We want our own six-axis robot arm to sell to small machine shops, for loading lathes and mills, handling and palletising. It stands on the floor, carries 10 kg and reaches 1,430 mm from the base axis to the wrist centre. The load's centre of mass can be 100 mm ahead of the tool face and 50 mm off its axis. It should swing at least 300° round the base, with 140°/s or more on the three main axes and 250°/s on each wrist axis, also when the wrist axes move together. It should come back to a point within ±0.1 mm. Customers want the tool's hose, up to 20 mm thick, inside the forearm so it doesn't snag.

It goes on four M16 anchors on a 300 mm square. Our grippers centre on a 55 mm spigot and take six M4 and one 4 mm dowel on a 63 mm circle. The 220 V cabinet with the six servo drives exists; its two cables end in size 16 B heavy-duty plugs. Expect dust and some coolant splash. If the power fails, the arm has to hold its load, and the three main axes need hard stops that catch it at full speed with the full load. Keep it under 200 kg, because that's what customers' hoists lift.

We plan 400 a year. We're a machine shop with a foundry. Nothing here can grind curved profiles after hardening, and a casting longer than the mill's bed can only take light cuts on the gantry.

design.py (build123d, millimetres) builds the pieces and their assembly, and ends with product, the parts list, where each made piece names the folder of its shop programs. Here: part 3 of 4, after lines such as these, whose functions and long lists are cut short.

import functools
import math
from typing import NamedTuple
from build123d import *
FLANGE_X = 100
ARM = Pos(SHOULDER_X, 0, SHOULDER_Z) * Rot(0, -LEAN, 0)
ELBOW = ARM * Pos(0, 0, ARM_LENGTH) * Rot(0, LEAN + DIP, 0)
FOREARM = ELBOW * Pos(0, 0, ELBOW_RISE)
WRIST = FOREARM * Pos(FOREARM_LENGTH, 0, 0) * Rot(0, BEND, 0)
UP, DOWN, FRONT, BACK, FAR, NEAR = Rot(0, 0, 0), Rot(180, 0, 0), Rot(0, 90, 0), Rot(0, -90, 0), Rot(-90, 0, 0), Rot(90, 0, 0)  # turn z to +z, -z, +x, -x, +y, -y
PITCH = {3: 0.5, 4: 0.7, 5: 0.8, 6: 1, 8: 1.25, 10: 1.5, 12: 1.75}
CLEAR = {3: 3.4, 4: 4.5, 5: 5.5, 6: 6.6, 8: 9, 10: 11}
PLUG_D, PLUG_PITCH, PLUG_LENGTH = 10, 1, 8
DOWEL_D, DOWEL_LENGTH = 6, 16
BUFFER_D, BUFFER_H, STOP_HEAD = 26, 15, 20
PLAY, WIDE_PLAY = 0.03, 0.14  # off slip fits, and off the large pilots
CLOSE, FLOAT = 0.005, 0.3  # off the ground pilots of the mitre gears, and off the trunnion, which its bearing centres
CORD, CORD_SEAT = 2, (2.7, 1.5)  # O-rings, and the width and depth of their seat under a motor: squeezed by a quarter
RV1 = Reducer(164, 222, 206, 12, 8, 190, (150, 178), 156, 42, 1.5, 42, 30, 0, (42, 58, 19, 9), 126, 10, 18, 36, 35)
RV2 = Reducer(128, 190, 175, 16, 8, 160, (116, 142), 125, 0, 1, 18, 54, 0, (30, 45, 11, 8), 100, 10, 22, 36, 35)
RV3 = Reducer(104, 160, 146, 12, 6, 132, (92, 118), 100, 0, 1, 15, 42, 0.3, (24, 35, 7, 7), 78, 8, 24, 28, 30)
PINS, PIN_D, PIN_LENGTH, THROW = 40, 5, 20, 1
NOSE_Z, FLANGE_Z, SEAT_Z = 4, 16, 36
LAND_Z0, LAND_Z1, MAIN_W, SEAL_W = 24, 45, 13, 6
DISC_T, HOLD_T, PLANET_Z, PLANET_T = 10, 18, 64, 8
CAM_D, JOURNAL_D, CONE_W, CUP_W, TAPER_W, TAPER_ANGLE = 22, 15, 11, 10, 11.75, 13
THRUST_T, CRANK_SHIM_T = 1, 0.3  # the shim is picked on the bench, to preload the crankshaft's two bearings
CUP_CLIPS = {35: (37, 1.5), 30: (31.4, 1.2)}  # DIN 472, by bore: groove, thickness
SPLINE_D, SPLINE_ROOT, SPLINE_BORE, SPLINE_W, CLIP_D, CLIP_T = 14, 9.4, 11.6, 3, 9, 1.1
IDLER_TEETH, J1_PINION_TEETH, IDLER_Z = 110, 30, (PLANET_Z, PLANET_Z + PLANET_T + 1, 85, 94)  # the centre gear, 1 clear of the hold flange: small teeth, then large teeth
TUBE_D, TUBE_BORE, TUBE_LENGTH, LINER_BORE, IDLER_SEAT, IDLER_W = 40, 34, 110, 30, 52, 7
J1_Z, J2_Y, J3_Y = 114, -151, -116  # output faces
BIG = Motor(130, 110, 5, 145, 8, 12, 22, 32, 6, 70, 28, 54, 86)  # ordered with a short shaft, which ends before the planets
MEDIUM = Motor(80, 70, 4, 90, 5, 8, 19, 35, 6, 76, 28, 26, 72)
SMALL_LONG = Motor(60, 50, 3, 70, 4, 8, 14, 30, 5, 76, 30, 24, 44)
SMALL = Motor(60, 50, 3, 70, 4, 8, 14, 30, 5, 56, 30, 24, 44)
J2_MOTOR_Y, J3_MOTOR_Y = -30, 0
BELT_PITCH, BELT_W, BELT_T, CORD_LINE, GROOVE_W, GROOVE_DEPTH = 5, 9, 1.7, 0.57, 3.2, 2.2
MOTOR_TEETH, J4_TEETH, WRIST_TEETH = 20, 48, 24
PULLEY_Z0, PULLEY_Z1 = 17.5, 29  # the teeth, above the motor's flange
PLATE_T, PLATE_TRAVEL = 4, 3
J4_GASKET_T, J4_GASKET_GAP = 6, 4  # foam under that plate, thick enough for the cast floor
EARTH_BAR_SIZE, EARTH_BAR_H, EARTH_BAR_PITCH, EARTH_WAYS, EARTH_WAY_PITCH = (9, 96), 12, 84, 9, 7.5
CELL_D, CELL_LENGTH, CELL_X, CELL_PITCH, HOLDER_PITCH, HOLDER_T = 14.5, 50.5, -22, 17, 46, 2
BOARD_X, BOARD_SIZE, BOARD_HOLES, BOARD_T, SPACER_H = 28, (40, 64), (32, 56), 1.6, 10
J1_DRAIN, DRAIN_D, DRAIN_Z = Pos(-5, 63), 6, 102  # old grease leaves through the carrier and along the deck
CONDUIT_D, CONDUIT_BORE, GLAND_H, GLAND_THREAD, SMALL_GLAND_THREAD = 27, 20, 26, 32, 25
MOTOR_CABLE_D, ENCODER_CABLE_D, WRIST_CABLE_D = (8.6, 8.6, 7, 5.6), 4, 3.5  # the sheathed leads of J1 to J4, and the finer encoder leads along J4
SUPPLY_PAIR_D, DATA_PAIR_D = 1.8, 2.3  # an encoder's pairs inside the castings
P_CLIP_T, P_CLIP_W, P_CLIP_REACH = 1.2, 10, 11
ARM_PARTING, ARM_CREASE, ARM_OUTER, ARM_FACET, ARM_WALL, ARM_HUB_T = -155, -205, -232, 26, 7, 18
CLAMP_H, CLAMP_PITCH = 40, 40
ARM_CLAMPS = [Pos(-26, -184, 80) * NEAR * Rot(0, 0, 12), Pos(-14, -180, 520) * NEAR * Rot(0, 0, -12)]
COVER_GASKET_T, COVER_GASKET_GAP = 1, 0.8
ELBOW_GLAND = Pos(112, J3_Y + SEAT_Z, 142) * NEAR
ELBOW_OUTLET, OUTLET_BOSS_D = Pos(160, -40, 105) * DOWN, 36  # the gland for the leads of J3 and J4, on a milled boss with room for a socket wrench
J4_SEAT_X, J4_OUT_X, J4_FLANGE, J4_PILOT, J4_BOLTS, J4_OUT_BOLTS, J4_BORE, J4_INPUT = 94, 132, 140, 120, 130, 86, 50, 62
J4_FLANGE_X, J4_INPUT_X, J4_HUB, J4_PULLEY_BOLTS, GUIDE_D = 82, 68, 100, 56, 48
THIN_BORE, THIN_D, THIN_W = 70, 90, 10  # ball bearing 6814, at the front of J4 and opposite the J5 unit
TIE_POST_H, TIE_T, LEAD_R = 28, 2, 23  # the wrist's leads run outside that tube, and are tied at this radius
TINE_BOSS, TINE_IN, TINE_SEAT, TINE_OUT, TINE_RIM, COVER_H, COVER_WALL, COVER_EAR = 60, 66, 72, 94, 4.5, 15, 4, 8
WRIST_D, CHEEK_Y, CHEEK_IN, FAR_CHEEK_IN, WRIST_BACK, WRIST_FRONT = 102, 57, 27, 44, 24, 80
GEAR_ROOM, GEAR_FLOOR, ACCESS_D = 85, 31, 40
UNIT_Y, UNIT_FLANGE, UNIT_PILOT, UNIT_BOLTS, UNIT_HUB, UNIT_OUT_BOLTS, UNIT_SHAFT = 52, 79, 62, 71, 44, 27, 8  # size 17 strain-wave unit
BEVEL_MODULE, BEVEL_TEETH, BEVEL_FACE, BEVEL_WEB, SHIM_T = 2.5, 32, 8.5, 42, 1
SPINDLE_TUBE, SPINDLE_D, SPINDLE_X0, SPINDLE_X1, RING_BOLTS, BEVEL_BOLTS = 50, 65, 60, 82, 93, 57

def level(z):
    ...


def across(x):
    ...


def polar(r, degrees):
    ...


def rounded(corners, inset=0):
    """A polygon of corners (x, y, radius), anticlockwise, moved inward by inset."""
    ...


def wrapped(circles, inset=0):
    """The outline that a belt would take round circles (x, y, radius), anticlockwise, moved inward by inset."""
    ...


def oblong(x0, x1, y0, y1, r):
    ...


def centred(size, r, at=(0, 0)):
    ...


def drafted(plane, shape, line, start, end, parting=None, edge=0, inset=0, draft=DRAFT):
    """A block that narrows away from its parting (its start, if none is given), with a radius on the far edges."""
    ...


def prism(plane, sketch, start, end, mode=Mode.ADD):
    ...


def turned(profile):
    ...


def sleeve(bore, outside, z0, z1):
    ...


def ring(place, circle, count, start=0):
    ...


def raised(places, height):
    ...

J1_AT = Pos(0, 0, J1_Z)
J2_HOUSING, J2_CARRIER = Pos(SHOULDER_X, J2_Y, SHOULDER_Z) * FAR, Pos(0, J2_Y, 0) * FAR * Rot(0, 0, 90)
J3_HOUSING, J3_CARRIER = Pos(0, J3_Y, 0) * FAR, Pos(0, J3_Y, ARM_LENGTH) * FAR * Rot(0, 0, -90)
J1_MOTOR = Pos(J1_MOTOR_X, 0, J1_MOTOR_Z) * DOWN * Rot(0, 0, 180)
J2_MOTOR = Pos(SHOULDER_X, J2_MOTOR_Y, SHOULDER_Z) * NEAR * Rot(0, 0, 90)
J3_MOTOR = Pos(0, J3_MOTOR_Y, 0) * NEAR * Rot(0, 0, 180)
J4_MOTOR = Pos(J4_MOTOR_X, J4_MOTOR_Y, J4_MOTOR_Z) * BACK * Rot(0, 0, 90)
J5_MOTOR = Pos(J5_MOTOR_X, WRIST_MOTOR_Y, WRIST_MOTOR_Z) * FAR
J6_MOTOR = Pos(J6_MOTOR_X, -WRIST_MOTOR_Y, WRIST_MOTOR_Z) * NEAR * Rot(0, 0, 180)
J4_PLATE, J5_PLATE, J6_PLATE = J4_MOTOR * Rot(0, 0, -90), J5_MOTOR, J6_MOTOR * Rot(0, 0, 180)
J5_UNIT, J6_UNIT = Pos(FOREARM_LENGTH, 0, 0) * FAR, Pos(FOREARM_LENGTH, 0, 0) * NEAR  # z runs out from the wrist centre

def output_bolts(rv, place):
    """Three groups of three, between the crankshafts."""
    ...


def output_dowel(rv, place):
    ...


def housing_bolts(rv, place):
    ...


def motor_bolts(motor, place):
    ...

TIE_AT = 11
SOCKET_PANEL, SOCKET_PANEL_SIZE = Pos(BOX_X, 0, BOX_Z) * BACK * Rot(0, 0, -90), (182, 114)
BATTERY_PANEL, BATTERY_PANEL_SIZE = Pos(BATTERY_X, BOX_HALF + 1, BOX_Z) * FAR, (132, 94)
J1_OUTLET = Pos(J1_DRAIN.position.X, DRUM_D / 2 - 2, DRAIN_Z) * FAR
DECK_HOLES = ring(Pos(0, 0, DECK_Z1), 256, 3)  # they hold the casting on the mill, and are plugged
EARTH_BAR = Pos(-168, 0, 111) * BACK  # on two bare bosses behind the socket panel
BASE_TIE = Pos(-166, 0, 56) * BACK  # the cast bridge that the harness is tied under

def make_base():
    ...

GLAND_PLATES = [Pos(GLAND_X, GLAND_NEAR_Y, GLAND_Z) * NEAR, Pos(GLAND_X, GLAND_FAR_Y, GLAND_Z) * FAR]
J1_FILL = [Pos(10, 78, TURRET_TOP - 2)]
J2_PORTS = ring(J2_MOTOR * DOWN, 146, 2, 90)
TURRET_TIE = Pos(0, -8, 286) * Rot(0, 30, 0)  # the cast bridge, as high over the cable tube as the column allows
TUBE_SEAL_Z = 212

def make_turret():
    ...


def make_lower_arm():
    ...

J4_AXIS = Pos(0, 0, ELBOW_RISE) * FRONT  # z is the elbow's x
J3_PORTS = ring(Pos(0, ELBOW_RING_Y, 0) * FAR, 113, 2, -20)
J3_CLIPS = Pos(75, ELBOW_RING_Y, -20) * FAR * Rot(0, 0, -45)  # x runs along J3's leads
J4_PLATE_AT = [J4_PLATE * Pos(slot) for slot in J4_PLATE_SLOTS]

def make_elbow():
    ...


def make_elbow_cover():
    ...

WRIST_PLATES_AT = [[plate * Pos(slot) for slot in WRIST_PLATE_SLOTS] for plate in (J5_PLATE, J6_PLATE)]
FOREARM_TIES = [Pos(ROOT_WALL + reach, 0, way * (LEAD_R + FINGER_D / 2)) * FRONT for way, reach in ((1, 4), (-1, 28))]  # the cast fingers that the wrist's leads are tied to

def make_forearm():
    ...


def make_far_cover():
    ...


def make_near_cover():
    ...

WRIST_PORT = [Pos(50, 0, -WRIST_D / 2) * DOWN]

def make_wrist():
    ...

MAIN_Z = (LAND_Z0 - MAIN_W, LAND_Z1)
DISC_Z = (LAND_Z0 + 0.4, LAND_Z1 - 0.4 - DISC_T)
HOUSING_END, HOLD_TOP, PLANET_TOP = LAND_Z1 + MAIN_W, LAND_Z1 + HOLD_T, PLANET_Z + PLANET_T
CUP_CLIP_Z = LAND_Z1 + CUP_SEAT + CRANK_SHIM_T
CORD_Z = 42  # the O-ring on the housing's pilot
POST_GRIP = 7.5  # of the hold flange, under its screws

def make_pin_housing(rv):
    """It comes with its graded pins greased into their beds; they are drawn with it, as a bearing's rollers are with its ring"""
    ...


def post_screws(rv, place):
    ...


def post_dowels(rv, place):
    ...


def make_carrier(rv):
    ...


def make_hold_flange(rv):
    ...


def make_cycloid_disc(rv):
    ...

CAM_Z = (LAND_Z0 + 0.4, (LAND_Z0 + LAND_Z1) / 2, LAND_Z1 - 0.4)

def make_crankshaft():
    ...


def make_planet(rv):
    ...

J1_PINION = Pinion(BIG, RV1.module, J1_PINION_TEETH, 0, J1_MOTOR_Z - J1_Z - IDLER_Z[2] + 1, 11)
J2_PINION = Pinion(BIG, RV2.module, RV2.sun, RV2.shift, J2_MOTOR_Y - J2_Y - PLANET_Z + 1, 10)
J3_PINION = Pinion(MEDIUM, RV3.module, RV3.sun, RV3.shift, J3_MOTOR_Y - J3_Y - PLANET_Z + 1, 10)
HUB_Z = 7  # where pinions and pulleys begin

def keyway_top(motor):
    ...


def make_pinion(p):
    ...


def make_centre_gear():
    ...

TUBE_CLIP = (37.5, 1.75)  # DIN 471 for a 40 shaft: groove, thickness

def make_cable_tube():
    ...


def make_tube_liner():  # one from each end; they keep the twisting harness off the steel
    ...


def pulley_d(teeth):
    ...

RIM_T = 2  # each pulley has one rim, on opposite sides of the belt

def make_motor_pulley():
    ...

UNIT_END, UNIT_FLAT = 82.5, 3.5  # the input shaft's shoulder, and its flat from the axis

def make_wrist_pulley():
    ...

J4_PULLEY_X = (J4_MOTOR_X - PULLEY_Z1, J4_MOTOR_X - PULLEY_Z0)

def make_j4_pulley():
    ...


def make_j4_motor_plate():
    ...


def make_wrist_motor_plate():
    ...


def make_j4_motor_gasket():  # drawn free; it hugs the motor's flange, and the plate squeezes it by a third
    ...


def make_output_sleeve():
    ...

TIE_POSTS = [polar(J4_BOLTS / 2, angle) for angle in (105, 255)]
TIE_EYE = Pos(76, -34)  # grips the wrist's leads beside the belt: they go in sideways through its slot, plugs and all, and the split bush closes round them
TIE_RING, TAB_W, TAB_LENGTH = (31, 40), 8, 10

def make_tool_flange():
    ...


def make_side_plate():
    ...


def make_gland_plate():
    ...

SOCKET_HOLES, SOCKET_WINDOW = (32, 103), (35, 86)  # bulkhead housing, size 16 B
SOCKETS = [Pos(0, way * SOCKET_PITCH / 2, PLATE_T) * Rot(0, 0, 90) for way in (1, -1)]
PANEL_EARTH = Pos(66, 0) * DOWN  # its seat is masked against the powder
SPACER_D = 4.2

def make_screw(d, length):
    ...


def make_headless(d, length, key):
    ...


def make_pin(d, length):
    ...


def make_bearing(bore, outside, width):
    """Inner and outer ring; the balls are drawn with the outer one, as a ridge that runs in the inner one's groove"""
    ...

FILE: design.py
def make_crank_bearing(outside):
    """The cone with its rollers, from its back face at z = 0, and the cup."""
    mouth, wide = TAPER_W - CUP_W, outside - 4.5
    race = lambda z: wide - 2 * (z - mouth) * math.tan(math.radians(TAPER_ANGLE))
    return (turned([(JOURNAL_D, 0, 0.3), (wide - 0.01, 0, 0.5), (wide - 0.01, mouth), (race(CONE_W) - 0.01, CONE_W), (JOURNAL_D, CONE_W, 0.3)]),
            turned([(wide, mouth), (outside, mouth), (outside, TAPER_W, 0.5), (race(TAPER_W), TAPER_W)]))


def make_roller_cage(outside):  # its rollers are picked by grade to suit cam and disc, for 0.01 of play
    return turned([(CAM_D + 0.01, 0), (outside, 0, 0.4), (outside, DISC_T, 0.4), (CAM_D + 0.01, DISC_T)])


def make_lip_seal(bore, outside, width):
    return turned([(bore + 1, 0), (outside, 0, 0.3), (outside, width), (outside - 2.4, width), (outside - 2.4, 1.5), (bore + 2.6, 1.5), (bore + 2.6, width - 0.5), (bore, width - 0.5), (bore, width - 2)])


def make_o_ring(bore):
    """Drawn with its free section, on the floor of its groove or round its spigot."""
    with BuildPart() as cord:
        Torus((bore + CORD) / 2, CORD / 2)
    return cord.part


def make_clip(groove, outside, thickness, mouth):
    with BuildPart() as clip:
        add(sleeve(groove, outside, 0, thickness))
        prism(level, rounded(oblong(0, outside, -mouth / 2, mouth / 2, 0)), 0, thickness, Mode.SUBTRACT)
    return clip.part


def motor_section(motor):
    half, corner = motor.frame / 2, 0.29 * motor.frame
    quarter = [Vector(half, half - corner), Vector(half - corner, half)]
    return rounded([(*tuple(p.rotate(Axis.Z, 90 * k))[:2], 3) for k in range(4) for p in quarter])


def motor_sockets(motor):
    """The mouths of the power and brake socket, and of the encoder's; z points out of each."""
    half, back = motor.frame / 2, -motor.stator - motor.brake
    if motor is BIG:
        return [Pos(0, half + 18, back + motor.brake / 2) * FAR, Pos(0, motor.cap / 2 + 16, back - motor.encoder / 2) * FAR]
    if motor is MEDIUM:
        return [Pos(way * 12, half + 13, 3 - motor.stator) for way in (-1, 1)]
    if motor is SMALL_LONG:
        return [Pos(way * 10, half - 8, back - 3) * DOWN for way in (-1, 1)]
    return [Pos(way * 8, half - 7.5, back) * DOWN for way in (-1, 1)]


def make_stator(motor):
    """Flange, front bearing, frame and winding."""
    bore = 0.55 * motor.frame
    with BuildPart() as stator:
        prism(level, motor_section(motor), -motor.stator, -motor.ear)
        prism(level, rounded(centred((motor.frame,) * 2, motor.frame / 12)), -motor.ear, 0)
        add(turned([(0, 0), (motor.spigot - PLAY, 0), (motor.spigot - PLAY, motor.spigot_h, 0.5), (0, motor.spigot_h)]))
        add(turned([(0, 6), (motor.shaft + 3.1, 6), (motor.shaft + 3.1, -12), (bore, -12), (bore, -motor.stator), (0, -motor.stator)]), mode=Mode.SUBTRACT)
        with PolarLocations(motor.bolt_circle / 2, 4, 45):
            Hole(CLEAR[motor.bolt] / 2)
    return stator.part


def make_brake(motor):
    """The spring-applied brake, with the rear bearing and the motor's sockets."""
    top, back, sockets = -motor.stator, -motor.stator - motor.brake, motor_sockets(motor)
    with BuildPart() as brake:
        prism(level, motor_section(motor), back, top)
        chamfer(brake.edges().group_by(Axis.Z)[0] + brake.edges().group_by(Axis.Z)[-1], 0.6)
        add(turned([(0, top), (motor.shaft + 0.1, top), (motor.shaft + 0.1, top - 9.9), (0.62 * motor.frame, top - 9.9), (0.62 * motor.frame, top - 14.1), (12, top - 14.1), (12, back), (0, back)]), mode=Mode.SUBTRACT)
        if motor is BIG:
            add(sockets[0] * turned([(0, -19), (26, -19), (26, -14), (23, -14), (23, 0), (0, 0)]))
        if motor is MEDIUM:
            prism(level, rounded(oblong(-24, 24, motor.frame / 2 - 8, motor.frame / 2 + 24, 3)), back, top)
        for socket, d in zip(sockets, {MEDIUM: (17, 12), SMALL_LONG: (12, 12)}.get(motor, ())):
            add(socket * sleeve(0, d, -4, 0))
    return brake.part


def make_encoder(motor):
    top = -motor.stator - motor.brake
    with BuildPart() as cap:
        if motor.frame > SMALL.frame:
            add(sleeve(0, motor.cap, top - motor.encoder, top))
        else:
            half = motor.cap / 2
            prism(level, rounded(oblong(-half - 3, half + 3, -half - 5, 12.5 if motor is SMALL_LONG else 15, 14)), top - motor.encoder, top)
        fillet(cap.edges().group_by(Axis.Z)[0], motor.cap / 14)
        add(sleeve(0, 22, top - 14, top), mode=Mode.SUBTRACT)
        if motor is BIG:
            add(motor_sockets(motor)[1] * turned([(0, -20), (22, -20), (22, -12), (17, -12), (17, 0), (0, 0)]))
    return cap.part


def make_rotor(motor):
    """Keyed shaft, magnets, brake disc and code disc."""
    d, top, back, core = motor.shaft, -motor.stator, -motor.stator - motor.brake, 0.55 * motor.frame - 1
    with BuildPart() as rotor:
        add(turned([(5, motor.shaft_length - 15), (5, motor.shaft_length), (d - PLAY, motor.shaft_length, 0.5), (d - PLAY, HUB_Z - 0.5), (d + 3, HUB_Z - 0.5), (d + 3, -12.1), (core, -12.1), (core, top + 4), (d, top + 4),
                    (d, top - 10), (0.6 * motor.frame, top - 10), (0.6 * motor.frame, top - 14), (9, top - 14), (9, back - 6), (20, back - 6), (20, back - 8), (0, back - 8), (0, motor.shaft_length - 15)]))
        prism(across, rounded(oblong(PLAY / 2 - motor.key / 2, motor.key / 2 - PLAY / 2, HUB_Z + 1, motor.shaft_length - 4, 2)), d / 2 - 2, keyway_top(motor) - 0.3)
    return rotor.part


def roller_track(d, z, play=0):
    """The vee of a crossed-roller bearing."""
    return [(d + play, z - 2), (d + 4 + play, z), (d + play, z + 2)]


def drilled(profile, circle, count, d, start=0, span=None):
    with BuildPart() as part:
        add(turned(profile))
        z0, z1 = span or (min(p[1] for p in profile), max(p[1] for p in profile))
        hole = sleeve(0, d, z0, z1)
        with PolarLocations(circle / 2, count, start):
            add(hole, mode=Mode.SUBTRACT)
    return part.part


UNIT_FLANGE_T = 6


def make_wrist_unit():
    """Size 17 strain-wave unit: circular spline in its case, flexspline on the output ring, wave generator on the input shaft."""
    top = TINE_SEAT + UNIT_FLANGE_T
    case = drilled([(UNIT_HUB + 0.08, 58), (UNIT_PILOT - PLAY, 58, 0.5), (UNIT_PILOT - PLAY, TINE_SEAT), (UNIT_FLANGE, TINE_SEAT), (UNIT_FLANGE, top), (56, top), (56, 82, 1), (12.08, 82), (12.08, 77), (UNIT_HUB + 0.08, 77),
                    *roller_track(UNIT_HUB, 62, 0.08)[::-1]], UNIT_BOLTS, 8, CLEAR[4], 22.5)
    output = drilled([(0, UNIT_Y), (UNIT_HUB - CLOSE, UNIT_Y, 0.5), (UNIT_HUB - CLOSE, 58), *roller_track(UNIT_HUB, 62), (UNIT_HUB, 76.5), (42.6, 76.5), (42.6, 65), (0, 65)], UNIT_OUT_BOLTS, 6, 5, span=(UNIT_Y, UNIT_Y + 10))
    with BuildPart() as generator:
        add(turned([(0, 69), (42.5, 69), (42.5, 76.9), (12, 76.9), (12, UNIT_END), (UNIT_SHAFT - PLAY, UNIT_END), (UNIT_SHAFT - PLAY, 103, 0.4), (0, 103)]))
        prism(level, rounded(oblong(UNIT_FLAT, 6, -4, 4, 0)), UNIT_END + 1, 104, Mode.SUBTRACT)
    return case, output, generator.part


def make_j4_unit():
    """Size 32 strain-wave unit with a large hollow shaft."""
    case = drilled([(J4_INPUT + 0.08, 78), (96, 78, 1), (96, J4_FLANGE_X), (J4_FLANGE, J4_FLANGE_X, 0.5), (J4_FLANGE, J4_SEAT_X), (J4_PILOT - PLAY, J4_SEAT_X), (J4_PILOT - PLAY, 128, 1), (J4_HUB + 0.08, 128),
                    *roller_track(J4_HUB, 121, 0.08)[::-1], (J4_HUB + 0.08, 112), (82.1, 112), (82.1, 85), (J4_INPUT + 0.08, 85)], J4_BOLTS, 12, CLEAR[5])
    with BuildPart() as tapped:
        add(case)
        for post in TIE_POSTS:
            add(Pos(post) * sleeve(0, 4, J4_FLANGE_X, J4_FLANGE_X + 9), mode=Mode.SUBTRACT)
    output = drilled([(GUIDE_D, 120), (80.6, 120), (80.6, 86), (82, 86), (82, 114), (J4_HUB, 114), *roller_track(J4_HUB, 121), (J4_HUB - PLAY, 128), (J4_HUB - PLAY, J4_OUT_X, 0.5), (GUIDE_D, J4_OUT_X)],
                     J4_OUT_BOLTS, 8, 6, span=(J4_OUT_X - 10, J4_OUT_X))
    generator = drilled([(J4_BORE, J4_INPUT_X), (J4_INPUT - PLAY, J4_INPUT_X, 0.4), (J4_INPUT - PLAY, 85.1), (80.5, 85.1), (80.5, 98), (58, 98), (58, 119.9), (J4_BORE, 119.9)], J4_PULLEY_BOLTS, 6, 3, span=(J4_INPUT_X, J4_INPUT_X + 8))
    return tapped.part, output, generator


RING_SEAT = 93  # of the J6 bearing's screws


def make_j6_bearing():
    """Sealed crossed-roller bearing; its flanged outer ring is the black end of the wrist."""
    inner = turned([(SPINDLE_D, SPINDLE_X0), (76, SPINDLE_X0), *roller_track(76, 71), (76, SPINDLE_X1), (SPINDLE_D, SPINDLE_X1, 0.5)])
    with BuildPart() as outer:
        add(turned([(76.08, SPINDLE_X0), (GEAR_ROOM - PLAY, SPINDLE_X0, 0.5), (GEAR_ROOM - PLAY, WRIST_FRONT), (WRIST_D, WRIST_FRONT, 0.5), (WRIST_D, FLANGE_X - 4, 1), (83, FLANGE_X - 4, 1),
                    (83, SPINDLE_X1), (76.08, SPINDLE_X1), *roller_track(76, 71, 0.08)[::-1]]))
        with Locations(*ring(Pos(0, 0, FLANGE_X - 4), RING_BOLTS, 8, 22.5)):
            CounterBoreHole(CLEAR[3] / 2, 3, FLANGE_X - 4 - RING_SEAT)
    return inner, outer.part

def make_belt(driven, teeth):
    """From the motor's axis to the driven pulley at that point; the teeth lie in the grooves and aren't drawn"""
    wheels = [(0, 0, pulley_d(MOTOR_TEETH) / 2), (*driven, pulley_d(teeth) / 2)]
    middle = (PULLEY_Z0 + PULLEY_Z1) / 2
    with BuildPart() as belt:
        prism(level, wrapped(wheels, -BELT_T), middle - BELT_W / 2, middle + BELT_W / 2)
        prism(level, wrapped(wheels, -0.02), middle - BELT_W, middle + BELT_W, Mode.SUBTRACT)
    return belt.part


def make_buffer():
    bore = STOP_HEAD - 0.6  # drawn free; the pin stretches it
    return turned([(bore, 0, 0.5), (BUFFER_D, 0), (BUFFER_D, BUFFER_H, 1), (bore, BUFFER_H)])


def gland_body(thread):
    with BuildPart() as body:
        add(turned([(0, -10), (thread, -10, 0.8), (thread, 0), (thread + 4, 0), (thread + 4, GLAND_H, 2), (0, GLAND_H)]))
        with BuildSketch():
            RegularPolygon(thread / 2 + 3, 6, major_radius=False)
        extrude(amount=7)
    return body.part


def make_conduit_gland():
    with BuildPart() as gland:
        add(gland_body(GLAND_THREAD))
        add(turned([(0, -10), (27, -10), (25, -9), (25, 2), (CONDUIT_D, 4), (CONDUIT_D, GLAND_H - 1), (CONDUIT_D + 2, GLAND_H), (0, GLAND_H)]), mode=Mode.SUBTRACT)
    return gland.part


def gland_holes(first):
    """Places and sizes in a sealing insert: motor and encoder lead of that axis, then of the next."""
    a, b = MOTOR_CABLE_D[first - 1:first + 1]
    return [(Pos(polar(0.75 * a - 0.4 + (d == ENCODER_CABLE_D), 45 + 90 * k)), d) for k, d in enumerate((a, ENCODER_CABLE_D, b, ENCODER_CABLE_D))]


def make_cable_gland(thread, first):
    with BuildPart() as gland:
        add(gland_body(thread))
        add(sleeve(0, thread - 5, -10, 8), mode=Mode.SUBTRACT)
        for place, d in gland_holes(first):
            add(place * sleeve(0, d, 0, GLAND_H), mode=Mode.SUBTRACT)
    return gland.part


def make_clamp_half():
    with BuildPart() as clamp:
        with BuildSketch(Plane.XZ):
            add(rounded(oblong(-26, 26, 0, CLAMP_H / 2, 1)))
            with Locations((0, CLAMP_H / 2)):
                Circle(CONDUIT_D / 2, mode=Mode.SUBTRACT)
        extrude(amount=8, both=True)
        with GridLocations(CLAMP_PITCH, 1, 2, 1):
            Hole(CLEAR[5] / 2)
    return clamp.part


def clip_eye(d, way):
    return Pos(0, way * P_CLIP_REACH, d / 2 + P_CLIP_T) * FRONT


def make_p_clip(d, way, z):
    """Its two tabs lie at that height, so that two clips share a screw."""
    eye = clip_eye(d, way)
    with BuildPart() as clip:
        prism(level, rounded(centred((P_CLIP_W, P_CLIP_REACH + 5), 1, (0, way * (P_CLIP_REACH - 5) / 2))), z, z + 2 * P_CLIP_T)
        add(eye * sleeve(0, d + 2 * P_CLIP_T, -P_CLIP_W / 2, P_CLIP_W / 2))
        add(eye * sleeve(0, d, -P_CLIP_W, P_CLIP_W), mode=Mode.SUBTRACT)
        Hole(CLEAR[4] / 2)
    return clip.part


def make_grommet(bore, hole, wall):
    return turned([(bore, -2), (hole + 5, -2, 0.8), (hole + 5, 0), (hole, 0), (hole, wall), (hole + 1.6, wall), (hole - 1, wall + 3), (bore, wall + 3)])


def make_cell_holder():
    """Its walls reach past the cells' middles, and spring back over them."""
    with BuildPart() as holder:
        prism(level, rounded(centred((CELL_LENGTH + 6, 2 * CELL_PITCH), 1)), 0, HOLDER_T + CELL_D / 2 + 2.5)
        prism(level, rounded(centred((9, HOLDER_PITCH + 9), 4)), 0, HOLDER_T)
        with Locations(*[(0, way * CELL_PITCH / 2, HOLDER_T + CELL_D / 2) for way in (-1, 1)]):
            Cylinder(CELL_D / 2, CELL_LENGTH, rotation=(0, 90, 0), mode=Mode.SUBTRACT)
        with GridLocations(1, HOLDER_PITCH, 1, 2):
            Hole(CLEAR[3] / 2)
    return holder.part


def make_tie_post():
    with BuildPart() as post:
        with BuildSketch():
            RegularPolygon(3.5, 6, major_radius=False)
        extrude(amount=TIE_POST_H)
        add(sleeve(0, 4, -6, 0))
        add(sleeve(0, 4, TIE_POST_H - 10, TIE_POST_H), mode=Mode.SUBTRACT)
    return post.part


EARTH_WAYS_AT = [Pos(-EARTH_BAR_SIZE[0] / 2, (k - (EARTH_WAYS - 1) / 2) * EARTH_WAY_PITCH, EARTH_BAR_H / 2) * BACK for k in range(EARTH_WAYS)]


def make_earth_bar():
    """Each way takes one wire, under a screw of its own."""
    with BuildPart() as bar:
        prism(level, rounded(centred(EARTH_BAR_SIZE, 0)), 0, EARTH_BAR_H)
        with GridLocations(1, EARTH_BAR_PITCH, 1, 2):
            Hole(CLEAR[5] / 2)
        for way in EARTH_WAYS_AT:
            add(way * sleeve(0, 4.5, -EARTH_BAR_SIZE[0], 0), mode=Mode.SUBTRACT)
            add(Pos(0, way.position.Y) * sleeve(0, 6, EARTH_BAR_H, EARTH_BAR_H + 3))
    return bar.part


SOCKET_BACK = 12
SOCKET_EARTH = Pos(0, -35.5, -SOCKET_BACK - 10) * DOWN  # the terminal of the earth contact, which makes first, breaks last and bonds the housing


def make_socket():
    """Heavy-duty bulkhead housing with its insert, earth terminal and two locking levers."""
    with BuildPart() as socket:
        prism(level, rounded(centred((43, 113), 4)), 0, 4)
        prism(level, rounded(centred((43, 93), 5)), 4, 28)
        prism(level, rounded(centred((36, 86), 3)), 18, 28, Mode.SUBTRACT)
        prism(level, rounded(centred((33, 78), 2)), -SOCKET_BACK, 24)
        add(SOCKET_EARTH * drafted(level, rounded, centred((10, 6), 1), -11, 0, draft=0))
        add(SOCKET_EARTH * Pos(0, 0, -5) * FAR * sleeve(0, 7, 0, 6))
        for way in (-1, 1):
            prism(across, wrapped([(way * 32, 14, 6), (way * 54, 36, 4)]), -24, 24)
        prism(level, rounded(centred((43, 96), 1)), 28, 45, Mode.SUBTRACT)
        with GridLocations(*SOCKET_HOLES, 2, 2):
            Hole(CLEAR[4] / 2, 5)
    return socket.part


# ======== The gear trains, in phase
class Train:
    """Where one reducer's pieces stand, from the places of its carrier and its pin housing."""

    def __init__(self, rv, carrier, housing):
        self.rv, self.carrier, self.housing = rv, carrier, housing
        way = (carrier.inverse() * housing * Pos(1, 0)).position
        crank = PINS * math.degrees(math.atan2(way.Y, way.X)) + 90
        self.sun_angle = (rv.planet * (180 - crank) - 180) / rv.sun
        self.seats = ring(carrier, rv.crank_circle, 3)
        self.cranks = [seat * Rot(0, 0, crank) for seat in self.seats]
        throw = polar(THROW, crank)
        self.discs = [carrier * Pos(throw.X, throw.Y, DISC_Z[0]), carrier * Pos(-throw.X, -throw.Y, DISC_Z[1] + DISC_T) * DOWN]
        self.cages = [place * Pos(way * THROW, 0, z) for way, z in zip((1, -1), DISC_Z) for place in self.cranks]
        self.washers = [seat * at for at in (Pos(0, 0, LAND_Z0) * DOWN, Pos(0, 0, LAND_Z1)) for seat in self.seats]
        self.crank_bearings = raised(self.washers, THRUST_T)
        self.shims = raised(self.crank_bearings[3:], TAPER_W)
        self.circlips = raised(self.seats, CUP_CLIP_Z)
        self.main_bearings = [carrier * Pos(0, 0, z) for z in MAIN_Z]
        self.dowels = raised(post_dowels(rv, carrier * Pos(0, 0, LAND_Z1)) + output_dowel(rv, carrier), -DOWEL_LENGTH / 2)
        self.post_screws = post_screws(rv, carrier * Pos(0, 0, LAND_Z1 + POST_GRIP))
        self.housing_screws = housing_bolts(rv, housing * Pos(0, 0, FLANGE_Z) * DOWN)
        self.output_screws = output_bolts(rv, carrier * Pos(0, 0, -ARM_HUB_T) * DOWN)
        self.ratio = 1 + PINS * rv.planet / rv.sun


T1, T2, T3 = TRAINS = Train(RV1, J1_AT, J1_AT), Train(RV2, ARM * J2_CARRIER, J2_HOUSING), Train(RV3, ARM * J3_CARRIER, ELBOW * J3_HOUSING)
MOTORS = [J1_MOTOR, J2_MOTOR, ELBOW * J3_MOTOR, ELBOW * J4_MOTOR, FOREARM * J5_MOTOR, FOREARM * J6_MOTOR]
MOTOR_SIZES = [BIG, BIG, MEDIUM, SMALL_LONG, SMALL, SMALL]
ROTORS = [
    Pos(J1_MOTOR.position) * Rot(0, 0, (IDLER_TEETH * (180 - T1.sun_angle) - 180) / J1_PINION_TEETH) * DOWN,
    T2.carrier * Pos(0, 0, J2_MOTOR_Y - J2_Y) * Rot(0, 0, T2.sun_angle) * DOWN,
    T3.carrier * Pos(0, 0, J3_MOTOR_Y - J3_Y) * Rot(0, 0, T3.sun_angle) * DOWN,
    *MOTORS[3:]]
J4, J5, J6_DRIVE, J6 = ELBOW * J4_AXIS, FOREARM * J5_UNIT, FOREARM * J6_UNIT, WRIST * FRONT
BEVEL_DRIVE = WRIST * NEAR * Rot(0, 0, 180 / BEVEL_TEETH)
GLANDS = [GLAND_PLATES[0] * Pos(0, 0, PLATE_T), ELBOW * ELBOW_GLAND, GLAND_PLATES[1] * Pos(0, 0, PLATE_T), ELBOW * ELBOW_OUTLET]
REAR_COVER = ELBOW * Pos(-COVER_GASKET_GAP, 0, 0)
TIE_BAR = J4 * Pos(0, 0, J4_FLANGE_X - TIE_POST_H - TIE_T)
BOARD = BATTERY_PANEL * Pos(BOARD_X, 0, PLATE_T - SPACER_H) * DOWN
CELLS = [BATTERY_PANEL * Pos(CELL_X - CELL_LENGTH / 2, way * CELL_PITCH / 2, -HOLDER_T - CELL_D / 2) * FRONT for way in (-1, 1)]


# ======== The harnesses
# Each is cut, crimped, marked with its axes and tested on the bench. The contacts latch into the base's inserts, and into the round plugs of J1 to J4 once their leads are through the glands.
POWER_WIRE = [(1.5, 8), (1.5, 8), (0.75, 5.4), (0.34, 2.5), (0.34, 1.3), (0.34, 1.3)]  # mm2 and rated amps, J1 to J6
BRAKE_WIRE, ENCODER_WIRE, WRIST_ENCODER_WIRE = 0.34, 0.14, 0.08
POWER_CORES = [("U{}", "red"), ("V{}", "white"), ("W{}", "black"), ("PE", "green-yellow"), ("BRAKE{}", "brown"), ("BRAKE0", "blue")]
ENCODER_CORES = [("E{}_5V", "orange", 0.15), ("E{}_0V", "grey", 0.15), ("SD{}+", "white", 0.02), ("SD{}-", "blue", 0.02), ("SCREEN{}", "bare", 0), ("VBAT{}", "pink", 0.001), ("BAT0_{}", "violet", 0.001)]
MOTOR_PLUGS = [("M23 6", "M17 8")] * 2 + [("M17 6", "M12 8"), ("M12 power 6", "M12 8")] + [("Mini-Fit 2x3", "Micro-Fit 2x4")] * 2  # sealed where the motor stands in the open
PLUG_EXITS = {"m1": (1, 0, 0), "e1": (1, 0, 0), "m2": (0, 0, -1), "e2": (0, 0, -1), "m4": (0, -1, 0), "e4": (0, -0.5, -0.866)}


def point(place):
    return [round(v, 4) for v in place.position]


def way_of(place, sign=1):
    return [round(sign * v, 6) for v in Plane(place).z_dir]


def led(link, *points):
    return [point(link * Pos(p)) for p in points]


def braided(*via):
    return {"via": list(via), "cover": "braid"}


def power_cores(j):
    size, amps = POWER_WIRE[j - 1]
    return [(net.format(j), colour, size if n < 4 else BRAKE_WIRE, (amps, amps, amps, 0, 0.5, 0.5)[n]) for n, (net, colour) in enumerate(POWER_CORES)]


def pins(end, first, count):
    return [f"{end}.{first + n}" for n in range(1, count + 1)]


def power_wires(j, starts, ends):
    """Inside the castings: fine-stranded single wires, which bear the joints' twist."""
    return [[net, start, end, f"{size} mm2 PTFE flex 600 V {colour}", amps] for start, end, (net, colour, size, amps) in zip(starts, ends, power_cores(j))]


def encoder_pairs(j, end, last):
    """Inside the castings: the supply pair and the screened data pair from the signal socket, each as thin as a motor wire."""
    cores = [[net.format(j), str(5 * (j - 1) + n), str(last + n), colour, amps] for n, (net, colour, amps) in enumerate(ENCODER_CORES[:5], 1)]
    return [{"kind": f"1x2x{ENCODER_WIRE} twisted pair FEP robot cable", "d": SUPPLY_PAIR_D, "from": "signal", "to": end, "cores": cores[:2]},
            {"kind": f"1x2x{ENCODER_WIRE} screened twisted pair FEP robot cable, with drain wire", "d": DATA_PAIR_D, "from": "signal", "to": end, "cores": cores[2:]}]


def battery_wires(j, ends):
    return [[f"{rail}>{net.format(j)}", start, end, f"{ENCODER_WIRE} mm2 PTFE flex {colour}", amps]
            for rail, start, end, (net, colour, amps) in zip(("VBAT", "BAT0"), pins("battery", 2 * (j - 1), 2), ends, ENCODER_CORES[5:])]


def motor_cable(j):
    """Outside the castings the same wires are sheathed."""
    return {"kind": f"4x{POWER_WIRE[j - 1][0]}+2x{BRAKE_WIRE} PUR robot cable 600 V", "d": MOTOR_CABLE_D[j - 1], "from": f"m{j} sheath", "to": f"m{j}",
            "cores": [[net, str(n), str(n), f"{colour} {size} mm2", amps] for n, (net, colour, size, amps) in enumerate(power_cores(j), 1)]}


def encoder_cable(j, start, first, end, last=0, size=ENCODER_WIRE, d=ENCODER_CABLE_D):
    return {"kind": f"3x2x{size} screened twisted pair robot cable, with drain wire", "d": d, "from": start, "to": end,
            "cores": [[net.format(j), str(first + n), str(last + n), colour, amps] for n, (net, colour, amps) in enumerate(ENCODER_CORES, 1)]}


def make_harness(motors):
    plugs = {}
    for k, (motor, place) in enumerate(zip(MOTOR_SIZES, MOTORS)):
        for name, on, by, socket in zip((f"m{k + 1}", f"e{k + 1}"), (motors[k][1], motors[k][1 + (motor is BIG)]), MOTOR_PLUGS[k], motor_sockets(motor)):
            plugs[name] = {"on": on, "by": by, "at": point(place * socket), "out": way_of(place * socket), "keyed": "by the length of its branch"}
            plugs[name] |= {"exit": list(PLUG_EXITS[name])} if name in PLUG_EXITS else {"row": way_of(place * FRONT)}
    fork = lambda place: {"at": point(place), "along": way_of(place)}
    grip = lambda copy, place, **more: {"by": copy, **fork(place), **more}
    tie = lambda copy, place: {"tie": copy, **fork(place)}
    inline = lambda by, place, mate: {"by": by, "body": "elbow", "at": point(ELBOW * place), "out": way_of(ELBOW * place), "row": way_of(ELBOW * place * FAR), "mates": mate}
    terminal = lambda copy, place: {"on": copy, "by": "ferrule", "at": point(place), "out": way_of(place)}
    ways = [EARTH_BAR * way for way in EARTH_WAYS_AT]
    wrist_power, wrist_signal = Pos(28, -34, 184), Pos(23, 8, 128) * FAR  # the plug pairs under the elbow cover, at which the forearm parts from the arm

    ends = {name: plug | {"fitted_in_place": True, "after": "Cable gland-1"} for name, plug in plugs.items() if name[1] < "5"}
    for place, name in zip(SOCKETS, ("power", "signal")):
        back = SOCKET_PANEL * place * Pos(0, 0, -SOCKET_BACK) * DOWN
        ends[name] = {"on": f"{name.capitalize()} socket-1", "by": "spring", "at": point(back), "out": way_of(back), "pins": {str(n + 1): point(back * Pos(6 * (n % 4 - 1.5), 6 * (n // 4 - 4.5))) for n in range(30)}}
    ends |= {
        "earth": terminal("Earth bar-1", ways[5] * Pos(0, EARTH_WAY_PITCH / 2)) | {"pins": {str(j): point(way) for j, way in enumerate(ways[3:], 1)}},
        "battery": {"board": "Battery board-1", "ref": "J2"},
        "wrist power": inline("Mini-Fit 2x6", wrist_power * DOWN, "Wrist power.elbow"),
        "wrist signal": inline("Micro-Fit 2x7", wrist_signal * DOWN, "Wrist signal.elbow"),
    }
    holds = {
        "base": tie("Base-1", BASE_TIE * Pos(-15, 0, TIE_AT) * DOWN),
        "turret": tie("Turret-1", TURRET_TIE * Pos(12.5, 0, TIE_AT)),
        "lower gland": grip("Conduit gland-1", GLANDS[0] * Pos(0, 0, 15)),
        "lower clamp": grip("Conduit clamp-3", ARM * ARM_CLAMPS[0] * Pos(0, 0, CLAMP_H / 2) * FAR, after="Conduit clamp-3"),
        "upper clamp": grip("Conduit clamp-4", ARM * ARM_CLAMPS[1] * Pos(0, 0, CLAMP_H / 2) * FAR, after="Conduit clamp-4"),
        "upper gland": grip("Conduit gland-2", GLANDS[1] * Pos(0, 0, 15) * DOWN),
        "duct": fork(GLANDS[1] * Pos(0, 0, -20) * DOWN),
        "m3 clip": grip("Motor lead clip-1", ELBOW * J3_CLIPS * clip_eye(MOTOR_CABLE_D[2], -1) * DOWN, after="Motor lead clip-1"),
        "e3 clip": grip("Encoder lead clip-1", ELBOW * J3_CLIPS * clip_eye(ENCODER_CABLE_D, 1) * DOWN, after="Encoder lead clip-1"),
        "belt": grip("Strain relief-1", TIE_BAR * TIE_EYE * Pos(0, 0, TIE_T / 2) * DOWN, after="Strain relief-1"),
    }
    for first, body, gland, place in ((1, "turret", "Cable gland-1", GLANDS[2]), (3, "elbow", "Elbow cable gland-1", GLANDS[3])):
        for name, (hole, _) in zip((f"m{first}", f"e{first}", f"m{first + 1}", f"e{first + 1}"), gland_holes(first)):
            holds[f"{name} seal"] = grip(gland, place * hole * Pos(0, 0, 17), after="Cable gland-1")
            ends[f"{name} sheath"] = {"by": "strip" if name[0] == "m" else "splice", "body": body, **fork(place * hole * Pos(0, 0, -12))}
    wires, cables = [], [cable for j in range(1, 5) for cable in (motor_cable(j), encoder_cable(j, f"e{j} sheath", 0, f"e{j}"))]
    for j in range(1, 7):
        motor, encoder = ((f"m{j} sheath", 0), (f"e{j} sheath", 0)) if j < 5 else (("wrist power", 6 * (j - 5)), ("wrist signal", 7 * (j - 5)))
        poles = pins("power", 5 * (j - 1), 5)
        wires += power_wires(j, [*poles[:3], f"earth.{j}", *poles[3:]], pins(*motor, 6)) + battery_wires(j, pins(*encoder, 7)[5:])
        cables += encoder_pairs(j, *encoder)
    conduit = f"conduit {CONDUIT_BORE}"

    def leads_out(j, start, motor, encoder):
        """The two leads of an axis, each by its way inside the casting and its way outside."""
        return [run for lead, (inside, outside) in ((f"m{j}", motor), (f"e{j}", encoder))
                for run in (braided(start, *inside, f"{lead} sheath"), [f"{lead} sheath", 29, f"{lead} seal"], [f"{lead} seal", *outside, lead])]

    runs = [
        braided("power", 150, "base"), braided("signal", 150, "base"), braided("battery", 165, "base"), braided("earth", 125, [-200, 10, 74], [-218, 4, 54], "base"),
        # Through J1 the wires lie loose and greased, so that each twists by itself. None is over 2.3 across, which bears 780 degrees a metre; the run asks 400, or 770 if the 220 that stand upright take it all
        ["base", 422, [-115, 0, 30], [-55, 0, 24], [-14, 0, 40], [0, 0, 70], [0, 0, J1_Z - 10], [0, 0, J1_Z + TUBE_LENGTH - 20], "turret"],
        *leads_out(1, "turret", ([135, [42, -14, 308], [64, -16, 286], [50, -4, 260]], [180]), ([130, [40, -18, 308], [56, -24, 284], [38, -8, 258]], [200])),
        *leads_out(2, "turret", ([135, [42, -16, 310], [58, -22, 290], [40, -4, 270]], [185]), ([120, [42, -12, 306], [64, -12, 290], [50, 4, 270]], [180])),
        braided("turret", 185, [45, -25, 318], [65, -45, 300], [50, -62, 272], [34, -85, 262], "lower gland"),
        {"via": ["lower gland", 378, [30, -180, 263], [38, -240, 315], [60, -240, 405], "lower clamp"], "cover": conduit},
        {"via": ["lower clamp", 448, *led(ARM, (-45, -196, 300)), "upper clamp"], "cover": conduit},
        {"via": ["upper clamp", 345, *led(ELBOW, (-5, -210, 14), (-7, -215, 78), (26, -212, 114), (78, -185, 135)), "upper gland"], "cover": conduit},
        braided("upper gland", 35, "duct"),
        *leads_out(3, "duct", ([65], [158, *led(ELBOW, (152, -40, 56), (112, -14, 24)), "m3 clip", 88, *led(ELBOW, (36, -6, -44))]), ([68], [165, *led(ELBOW, (150, -44, 46), (120, -18, 6)), "e3 clip", 142, *led(ELBOW, (40, -9, -64), (0, -2, -60))])),
        *leads_out(4, "duct", ([60], [115]), ([72], [145])),
        braided("duct", 75, *led(ELBOW, (92, -37, 134)), "belt"), braided("belt", 55, "wrist power"), ["belt", 52, "wrist signal"],
    ]

    def wrist(name, kind, by, place, turn, radius, runs, **leads):
        """From its plug in the elbow along the hose tube, round which it winds as J4 turns, to both wrist motors."""
        beside = lambda at: J4 * Rot(0, 0, turn) * Pos(LEAD_R - radius, 0, at)
        return {"name": name, "after": "Conduit clamp-2", "runs": runs, **leads,
                "ends": {"elbow": inline(by, place, f"Arm.{name.lower()}"), **{f"{kind}{j}": plugs[f"{kind}{j}"] for j in (5, 6)}},
                "holds": {"J4": tie("Tie bar-1", beside(J4_FLANGE_X - TIE_POST_H - TAB_LENGTH)), "forearm": tie("Forearm-1", beside(FOREARM_TIES[0].position.X + TIE_AT))}}

    def bond(name, end, way, length):
        """An earth lead from the bar, long enough to be screwed on while the panel is held off."""
        return {"name": f"{name} earth", "after": "Conduit clamp-2", "ends": {"bar": terminal("Earth bar-1", way), "earth": end},
                "runs": [["earth", length, "bar"]], "wires": [["PE", "earth.1", "bar.1", "2.5 mm2 flex green-yellow"]]}

    lug = {"on": "Socket panel-1", "by": "ring M4", "at": point(SOCKET_PANEL * PANEL_EARTH), "out": [0.5, 0, -0.866], "row": way_of(FRONT)}
    leads = BATTERY_PANEL * Pos(CELL_X + CELL_LENGTH / 2 + 3, 0, -9) * FRONT
    return [
        {"name": "Arm", "after": "Conduit clamp-2", "ends": ends, "holds": holds, "runs": runs, "wires": wires, "cables": cables},
        wrist("Wrist power", "m", "Mini-Fit 2x6", wrist_power, 180, 2.8, [
            braided("elbow", 70, *led(ELBOW, (24, -22, 226)), "J4"), braided("J4", 238, "forearm"),
            braided("forearm", 100, *led(FOREARM, (284, -25, 20), (296, -48, 18)), "m5"), braided("forearm", 185, *led(FOREARM, (295, 22, 12), (390, 45, 8)), "m6")],
            wires=[wire for k in (0, 1) for wire in power_wires(5 + k, pins("elbow", 6 * k, 6), pins(f"m{5 + k}", 0, 6))]),
        wrist("Wrist signal", "e", "Micro-Fit 2x7", wrist_signal, 0, 3.4, [
            ["elbow", 140, *led(ELBOW, (22, 46, 154), (20, 24, 184)), "J4"], ["J4", 249, "forearm"],
            ["forearm", 145, *led(FOREARM, (318, -22, -18), (328, -48, 4)), "e5"], ["forearm", 190, *led(FOREARM, (340, 22, -18), (384, 50, 4)), "e6"]],
            cables=[encoder_cable(5 + k, "elbow", 7 * k, f"e{5 + k}", 0, WRIST_ENCODER_WIRE, WRIST_CABLE_D) for k in (0, 1)]),
        bond("Power socket", terminal("Power socket-1", SOCKET_PANEL * SOCKETS[0] * SOCKET_EARTH), ways[2], 160),
        bond("Signal socket", terminal("Signal socket-1", SOCKET_PANEL * SOCKETS[1] * SOCKET_EARTH), ways[1], 165),
        bond("Panel", lug, ways[0], 185),
        {"name": "Cells", "after": "Holder screw-2",
         "ends": {"holder": {"on": "Cell holder-1", "by": "lead", "at": point(leads), "out": [0.5, -0.866, 0], "row": [0, 0, 1], "pitch": 2.5}, "board": {"board": "Battery board-1", "ref": "J1"}},
         "runs": [["holder", 40, "board"]],
         "wires": [[net, f"holder.{n}", f"board.{n}", f"AWG26 {colour}", 0.001] for n, (net, colour) in enumerate((("CELL_A", "red"), ("BAT0", "black"), ("BAT0", "black"), ("CELL_B", "red")), 1)]},
    ]


# ======== Bodies, joins and order
def copies(piece, count, first=1):
    return [f"{piece}-{k}" for k in range(first, first + count)]


def put(names, place, travel, sign=1):
    """A step: the copies come in from the side that the place's z points to."""
    return {"put": [names] if isinstance(names, str) else names, "from": way_of(place, sign), "travel": travel}


def rings(bearing, count=1, first=1):
    return copies(f"{bearing} inner ring", count, first) + copies(f"{bearing} outer ring", count, first)


def hinge(name, on, moves, place, **more):
    return {"name": name, "type": "hinge", "on": on, "moves": moves, "at": point(place), "axis": way_of(place), **more}


def thread(d, start, end, male=False, pitch=0):
    return {"male": male, "d": d, "pitch": pitch or PITCH[d], "from": point(start), "to": point(start * Pos(0, 0, end))}


MOTOR_NAMES = [("2 kW servo", 1), ("2 kW servo", 2), ("1 kW servo", 1), ("400 W servo", 1), ("200 W servo", 1), ("200 W servo", 2)]


def motor_parts(axis):
    """Stator, brake, encoder, rotor."""
    name, k = MOTOR_NAMES[axis - 1]
    return [f"{name} {part}-{k}" for part in ("stator", "brake", "encoder", "rotor")]


class ReducerPlan:
    """The bodies, joins, joints and bench assembly of reducer k, between the links of its carrier and its housing."""

    def __init__(self, k, carrier_link, housing_link):
        j, train, n = f"J{k}", TRAINS[k - 1], k - 1
        own = lambda piece, count: copies(piece, count, n * count + 1)
        carrier, housing, flange, seal, cord = (f"{j} {piece}-1" for piece in ("carrier", "pin housing", "hold flange", "lip seal", "O-ring"))
        discs, planets, screws = copies(f"{j} cycloid disc", 2), copies(f"{j} planet gear", 3), copies(f"{j} post screw", 6)
        main_in, main_out = copies(f"{j} main bearing inner ring", 2), copies(f"{j} main bearing outer ring", 2)
        cranks, clips, dowels = own("Crankshaft", 3), own("Planet clip", 3), own("Dowel", 4)
        sized = lambda piece, count: own(piece.capitalize(), count) if k < 3 else copies(f"J3 {piece}", count)
        cages, inner, outer, washers, shims = sized("cam bearing", 6), sized("crank bearing cone", 6), sized("crank bearing cup", 6), sized("thrust washer", 6), sized("crank shim", 3)
        circlips = sized("crank circlip", 3)
        self.cages = cages
        self.carrier = [carrier, flange, *main_in, *outer, *shims, *circlips, *dowels, *screws, *copies(f"{j} output screw", 9)]
        self.housing = [housing, seal, cord, *main_out, *copies(f"{j} housing screw", train.rv.bolts)]
        self.bodies = {f"{j} crank {c + 1}": [cranks[c], planets[c], clips[c], *inner[c::3], *washers[c::3]] for c in range(3)}
        self.bodies |= {f"{j} disc {d + 1}": [discs[d], *cages[3 * d:3 * d + 3]] for d in range(2)}
        self.joins = [[a, b, "press"] for a, b in [
            *zip(main_in, (carrier, flange)), *((part, housing) for part in (*main_out, seal)), *zip(outer, [carrier] * 3 + [flange] * 3), *zip(inner, cranks * 2), *zip(planets, cranks),
            *((dowel, carrier) for dowel in dowels)]]
        self.joins += [[clip, crank, "snap"] for clip, crank in zip(clips, cranks)] + [[clip, flange, "snap"] for clip in circlips]
        self.joints = [hinge(f"{j} crank {c + 1}", carrier_link, f"{j} crank {c + 1}", train.seats[c] * Pos(0, 0, CAM_Z[1])) for c in range(3)]
        self.joints += [hinge(f"{j} disc {d + 1}", f"{j} crank 1", f"{j} disc {d + 1}", train.cages[3 * d] * Pos(0, 0, DISC_T / 2)) for d in range(2)]
        self.loops = [{"between": [f"{j} disc {d + 1}", f"{j} crank {c + 1}"], "at": point(train.cages[3 * d + c] * Pos(0, 0, DISC_T / 2)), "axis": way_of(train.carrier)} for d in range(2) for c in (1, 2)]
        at = train.carrier
        self.steps = [
            {"put": [carrier]}, put([main_in[0], main_out[0]], at, 45), put(outer[:3], at, 40), put(dowels[:3], at, 20), put(dowels[3], at, 20, -1),
            put(housing, at, 60), put(discs[0], at, 45), *(put(f"@{j} crank {c + 1}", at, 60) for c in range(3)), put(discs[1], at, 50),
            put(f"@{j} hold flange", at, 40), put(screws, at, 50), put(outer[3:], at, 35), put(shims, at, 25), put(circlips, at, 25), put(planets, at, 20),
            *(put(clip, place * FRONT, 16, -1) for clip, place in zip(clips, train.seats)), put(seal, at, 20, -1), {"put": [cord], "in_place": "opened"}]
        self.groups = [
            *({"group": f"{j} crank {c + 1}", "steps": [{"put": [cranks[c]]}, *(put(parts[c + end], at, 45, way) for end, way in ((0, -1), (3, 1)) for parts in (cages, washers, inner))]} for c in range(3)),
            {"group": f"{j} hold flange", "steps": [{"put": [flange]}, put([main_in[1], main_out[1]], at, 20, -1)]},
            {"group": f"{j} reducer", "steps": self.steps}]


if __name__ == "__main__":
    discs, planets = [make_cycloid_disc(t.rv) for t in TRAINS], [make_planet(t.rv) for t in TRAINS]
    mains = [make_bearing(*t.rv.bearing, MAIN_W) for t in TRAINS]
    seals = [t.housing * Pos(0, 0, NOSE_Z) * make_lip_seal(t.rv.hub, t.rv.bearing[1], SEAL_W) for t in TRAINS]
    crankshaft, dowel = make_crankshaft(), make_pin(DOWEL_D, DOWEL_LENGTH)
    clip = make_clip(CLIP_D, 18.5, CLIP_T, 7.6)
    cage, j3_cage = (make_roller_cage(rv.cage) for rv in (RV2, RV3))
    taper, j3_taper = (make_crank_bearing(rv.cup) for rv in (RV2, RV3))
    washer, j3_washer = (sleeve(JOURNAL_D + 0.1, rv.cage - 3, 0, THRUST_T) for rv in (RV2, RV3))
    shim, j3_shim = (sleeve(bore, rv.cup - 0.2, 0, CRANK_SHIM_T) for bore, rv in ((25, RV2), (22, RV3)))
    circlip, j3_circlip = (make_clip(bore - 4.5, *CUP_CLIPS[bore], 8) for bore in (RV2.cup, RV3.cup))
    idler_bearing, thin_bearing = make_bearing(TUBE_D, IDLER_SEAT, IDLER_W), make_bearing(THIN_BORE, THIN_D, THIN_W)
    big, medium, long, small = ([make(m) for make in (make_stator, make_brake, make_encoder, make_rotor)] for m in (BIG, MEDIUM, SMALL_LONG, SMALL))
    j4_unit, wrist_unit, j6_bearing = make_j4_unit(), make_wrist_unit(), make_j6_bearing()
    motor_pulley, wrist_pulley, wrist_plate = make_motor_pulley(), make_wrist_pulley(), make_wrist_motor_plate()
    side_plate, gland_plate, gland, clamp = make_side_plate(), make_gland_plate(), make_conduit_gland(), make_clamp_half()
    plug, buffer, tie_post, socket = make_headless(PLUG_D, PLUG_LENGTH, 5), make_buffer(), make_tie_post(), make_socket()
    key_screw, flat_screw, spacer, cell = make_headless(4, 5, 2), make_headless(4, 6, 2), sleeve(3, SPACER_D, 0, SPACER_H), make_pin(CELL_D, CELL_LENGTH)
    belt = lambda motor, driven, teeth: motor * make_belt(tuple((motor.inverse() * driven).position)[:2], teeth)
    each = lambda places, piece: [place * piece for place in places]

    assembly = Compound(children=[
        make_base(),  # Base-1
        make_turret(),  # Turret-1
        ARM * make_lower_arm(),  # Lower arm-1
        ELBOW * make_elbow(),  # Elbow housing-1
        REAR_COVER * make_elbow_cover(),  # Elbow cover-1
        FOREARM * make_forearm(),  # Forearm-1
        FOREARM * make_near_cover(),  # J6 belt cover-1
        FOREARM * make_far_cover(),  # J5 belt cover-1
        WRIST * make_wrist(),  # Wrist housing-1
        J6 * make_tool_flange(),  # Tool flange-1

        T1.housing * make_pin_housing(RV1),  # J1 pin housing-1
        T2.housing * make_pin_housing(RV2),  # J2 pin housing-1
        T3.housing * make_pin_housing(RV3),  # J3 pin housing-1
        T1.carrier * make_carrier(RV1),  # J1 carrier-1
        T2.carrier * make_carrier(RV2),  # J2 carrier-1
        T3.carrier * make_carrier(RV3),  # J3 carrier-1
        T1.carrier * make_hold_flange(RV1),  # J1 hold flange-1
        T2.carrier * make_hold_flange(RV2),  # J2 hold flange-1
        T3.carrier * make_hold_flange(RV3),  # J3 hold flange-1
        *each(T1.discs, discs[0]),  # J1 cycloid disc
        *each(T2.discs, discs[1]),  # J2 cycloid disc
        *each(T3.discs, discs[2]),  # J3 cycloid disc
        *each(raised(T1.cranks, PLANET_Z), planets[0]),  # J1 planet gear
        *each(raised(T2.cranks, PLANET_Z), planets[1]),  # J2 planet gear
        *each(raised(T3.cranks, PLANET_Z), planets[2]),  # J3 planet gear
        *each(T1.main_bearings, mains[0][0]),  # J1 main bearing inner ring
        *each(T1.main_bearings, mains[0][1]),  # J1 main bearing outer ring
        *each(T2.main_bearings, mains[1][0]),  # J2 main bearing inner ring
        *each(T2.main_bearings, mains[1][1]),  # J2 main bearing outer ring
        *each(T3.main_bearings, mains[2][0]),  # J3 main bearing inner ring
        *each(T3.main_bearings, mains[2][1]),  # J3 main bearing outer ring
        seals[0],  # J1 lip seal-1
        seals[1],  # J2 lip seal-1
        seals[2],  # J3 lip seal-1
        T1.housing * Pos(0, 0, CORD_Z) * make_o_ring(RV1.groove),  # J1 O-ring-1
        T2.housing * Pos(0, 0, CORD_Z) * make_o_ring(RV2.groove),  # J2 O-ring-1
        T3.housing * Pos(0, 0, CORD_Z) * make_o_ring(RV3.groove),  # J3 O-ring-1
        *[place * crankshaft for t in TRAINS for place in t.cranks],  # Crankshaft
        *[place * clip for t in TRAINS for place in raised(t.seats, PLANET_TOP)],  # Planet clip
        *each(T1.cages + T2.cages, cage),  # Cam bearing
        *each(T1.washers + T2.washers, washer),  # Thrust washer
        *each(T1.crank_bearings + T2.crank_bearings, taper[0]),  # Crank bearing cone
        *each(T1.crank_bearings + T2.crank_bearings, taper[1]),  # Crank bearing cup
        *each(T1.shims + T2.shims, shim),  # Crank shim
        *each(T1.circlips + T2.circlips, circlip),  # Crank circlip
        *each(T3.cages, j3_cage),  # J3 cam bearing
        *each(T3.washers, j3_washer),  # J3 thrust washer
        *each(T3.crank_bearings, j3_taper[0]),  # J3 crank bearing cone
        *each(T3.crank_bearings, j3_taper[1]),  # J3 crank bearing cup
        *each(T3.shims, j3_shim),  # J3 crank shim
        *each(T3.circlips, j3_circlip),  # J3 crank circlip
        *[place * dowel for t in TRAINS for place in t.dowels],  # Dowel
        *each(T1.post_screws, make_screw(8, 20)),  # J1 post screw
        *each(T2.post_screws, make_screw(8, 20)),  # J2 post screw
        *each(T3.post_screws, make_screw(6, 20)),  # J3 post screw
        *each(T1.housing_screws, make_screw(8, 35)),  # J1 housing screw
        *each(T2.housing_screws, make_screw(8, 35)),  # J2 housing screw

        *each(T3.housing_screws, make_screw(6, 35)),  # J3 housing screw
        *each(T1.output_screws, make_screw(10, 30)),  # J1 output screw
        *each(T2.output_screws, make_screw(10, 30)),  # J2 output screw
        *each(T3.output_screws, make_screw(8, 30)),  # J3 output screw
        J1_AT * make_cable_tube(),  # Cable tube-1
        *each((J1_AT * Pos(0, 0, TUBE_LENGTH), J1_AT * DOWN), make_tube_liner()),  # Tube liner
        J1_AT * Rot(0, 0, T1.sun_angle) * make_centre_gear(),  # Centre gear-1
        *[J1_AT * Pos(0, 0, z) * idler_bearing[0] for z in (IDLER_Z[0], IDLER_Z[3] - IDLER_W)],  # Centre gear bearing inner ring
        *[J1_AT * Pos(0, 0, z) * idler_bearing[1] for z in (IDLER_Z[0], IDLER_Z[3] - IDLER_W)],  # Centre gear bearing outer ring
        J1_AT * Pos(0, 0, IDLER_Z[3]) * make_clip(TUBE_CLIP[0], 44, TUBE_CLIP[1], 6),  # Tube circlip-1
        Pos(0, 0, TUBE_SEAL_Z + SEAL_W) * DOWN * make_lip_seal(TUBE_D, IDLER_SEAT, SEAL_W),  # Tube lip seal-1
        ROTORS[0] * make_pinion(J1_PINION),  # J1 pinion-1
        ROTORS[1] * make_pinion(J2_PINION),  # J2 pinion-1
        ROTORS[2] * make_pinion(J3_PINION),  # J3 pinion-1
        *each((ROTORS[0] * Pos(0, 0, J1_PINION.end), ROTORS[2] * Pos(0, 0, J3_PINION.end)), make_screw(5, 30)),  # Pinion screw
        ROTORS[1] * Pos(0, 0, J2_PINION.end) * make_screw(5, 40),  # J2 pinion screw-1
        *each(J1_FILL + [J1_OUTLET] + J2_PORTS + [ELBOW * p for p in J3_PORTS] + [WRIST * WRIST_PORT[0]] + DECK_HOLES, plug),  # Grease plug
        J1_AT * J1_DRAIN * Pos(0, 0, -CORD_SEAT[1] / 2) * make_o_ring(DRAIN_D + CORD),  # Drain O-ring-1

        *each(MOTORS[:2], big[0]),  # 2 kW servo stator
        *each(MOTORS[:2], big[1]),  # 2 kW servo brake
        *each(MOTORS[:2], big[2]),  # 2 kW servo encoder
        *each(ROTORS[:2], big[3]),  # 2 kW servo rotor
        MOTORS[2] * medium[0],  # 1 kW servo stator-1
        MOTORS[2] * medium[1],  # 1 kW servo brake-1
        MOTORS[2] * medium[2],  # 1 kW servo encoder-1
        ROTORS[2] * medium[3],  # 1 kW servo rotor-1
        MOTORS[3] * long[0],  # 400 W servo stator-1
        MOTORS[3] * long[1],  # 400 W servo brake-1
        MOTORS[3] * long[2],  # 400 W servo encoder-1
        ROTORS[3] * long[3],  # 400 W servo rotor-1
        *each(MOTORS[4:], small[0]),  # 200 W servo stator
        *each(MOTORS[4:], small[1]),  # 200 W servo brake
        *each(MOTORS[4:], small[2]),  # 200 W servo encoder
        *each(ROTORS[4:], small[3]),  # 200 W servo rotor
        *each(raised(MOTORS[:2], CORD / 2), make_o_ring(BIG.spigot)),  # Large motor O-ring
        MOTORS[2] * Pos(0, 0, CORD / 2) * make_o_ring(MEDIUM.spigot),  # J3 motor O-ring-1
        *[p * make_screw(8, 25) for place in MOTORS[:2] for p in raised(motor_bolts(BIG, place), BIG.ear)],  # Large motor screw
        *each(raised(motor_bolts(MEDIUM, MOTORS[2]), MEDIUM.ear), make_screw(5, 20)),  # J3 motor screw
        *[p * make_screw(4, 12) for place in MOTORS[3:] for p in raised(motor_bolts(SMALL, place), SMALL.ear)],  # Small motor screw

        ELBOW * J4_PLATE * make_j4_motor_plate(),  # J4 motor plate-1
        ELBOW * J4_PLATE * Pos(0, 0, -(J4_GASKET_GAP + J4_GASKET_T) / 2) * make_j4_motor_gasket(),  # J4 motor gasket-1
        *[FOREARM * place * wrist_plate for place in (J5_PLATE, J6_PLATE)],  # Wrist motor plate
        *each(raised([ELBOW * p for p in J4_PLATE_AT] + [FOREARM * p for at in WRIST_PLATES_AT for p in at], PLATE_T), make_screw(4, 12)),  # Motor plate screw
        *each(ROTORS[3:], motor_pulley),  # Motor pulley
        *[place * Pos(keyway_top(SMALL) - 0.3 + 5, 0, HUB_Z + 4.5) * FRONT * key_screw for place in ROTORS[3:]],  # Motor pulley set screw
        J4 * make_j4_pulley(),  # J4 pulley-1
        *each(ring(J4 * Pos(0, 0, J4_PULLEY_X[0] - RIM_T) * DOWN, J4_PULLEY_BOLTS, 6), make_screw(3, 12)),  # J4 pulley screw
        *each((J5, J6_DRIVE), wrist_pulley),  # Wrist pulley
        *[place * Pos(UNIT_FLAT + 6, 0, UNIT_END + 4) * FRONT * flat_screw for place in (J5, J6_DRIVE)],  # Wrist pulley set screw
        belt(MOTORS[3], J4, J4_TEETH),  # J4 belt-1
        belt(MOTORS[4], J5, WRIST_TEETH),  # J5 belt-1
        belt(MOTORS[5], J6_DRIVE, WRIST_TEETH),  # J6 belt-1

        J4 * j4_unit[0],  # J4 circular spline-1
        J4 * j4_unit[1],  # J4 flexspline-1
        J4 * j4_unit[2],  # J4 wave generator-1
        *each(ring(J4 * Pos(0, 0, J4_FLANGE_X) * DOWN, J4_BOLTS, 12), make_screw(5, 22)),  # J4 unit screw
        J4 * make_output_sleeve(),  # Output sleeve-1
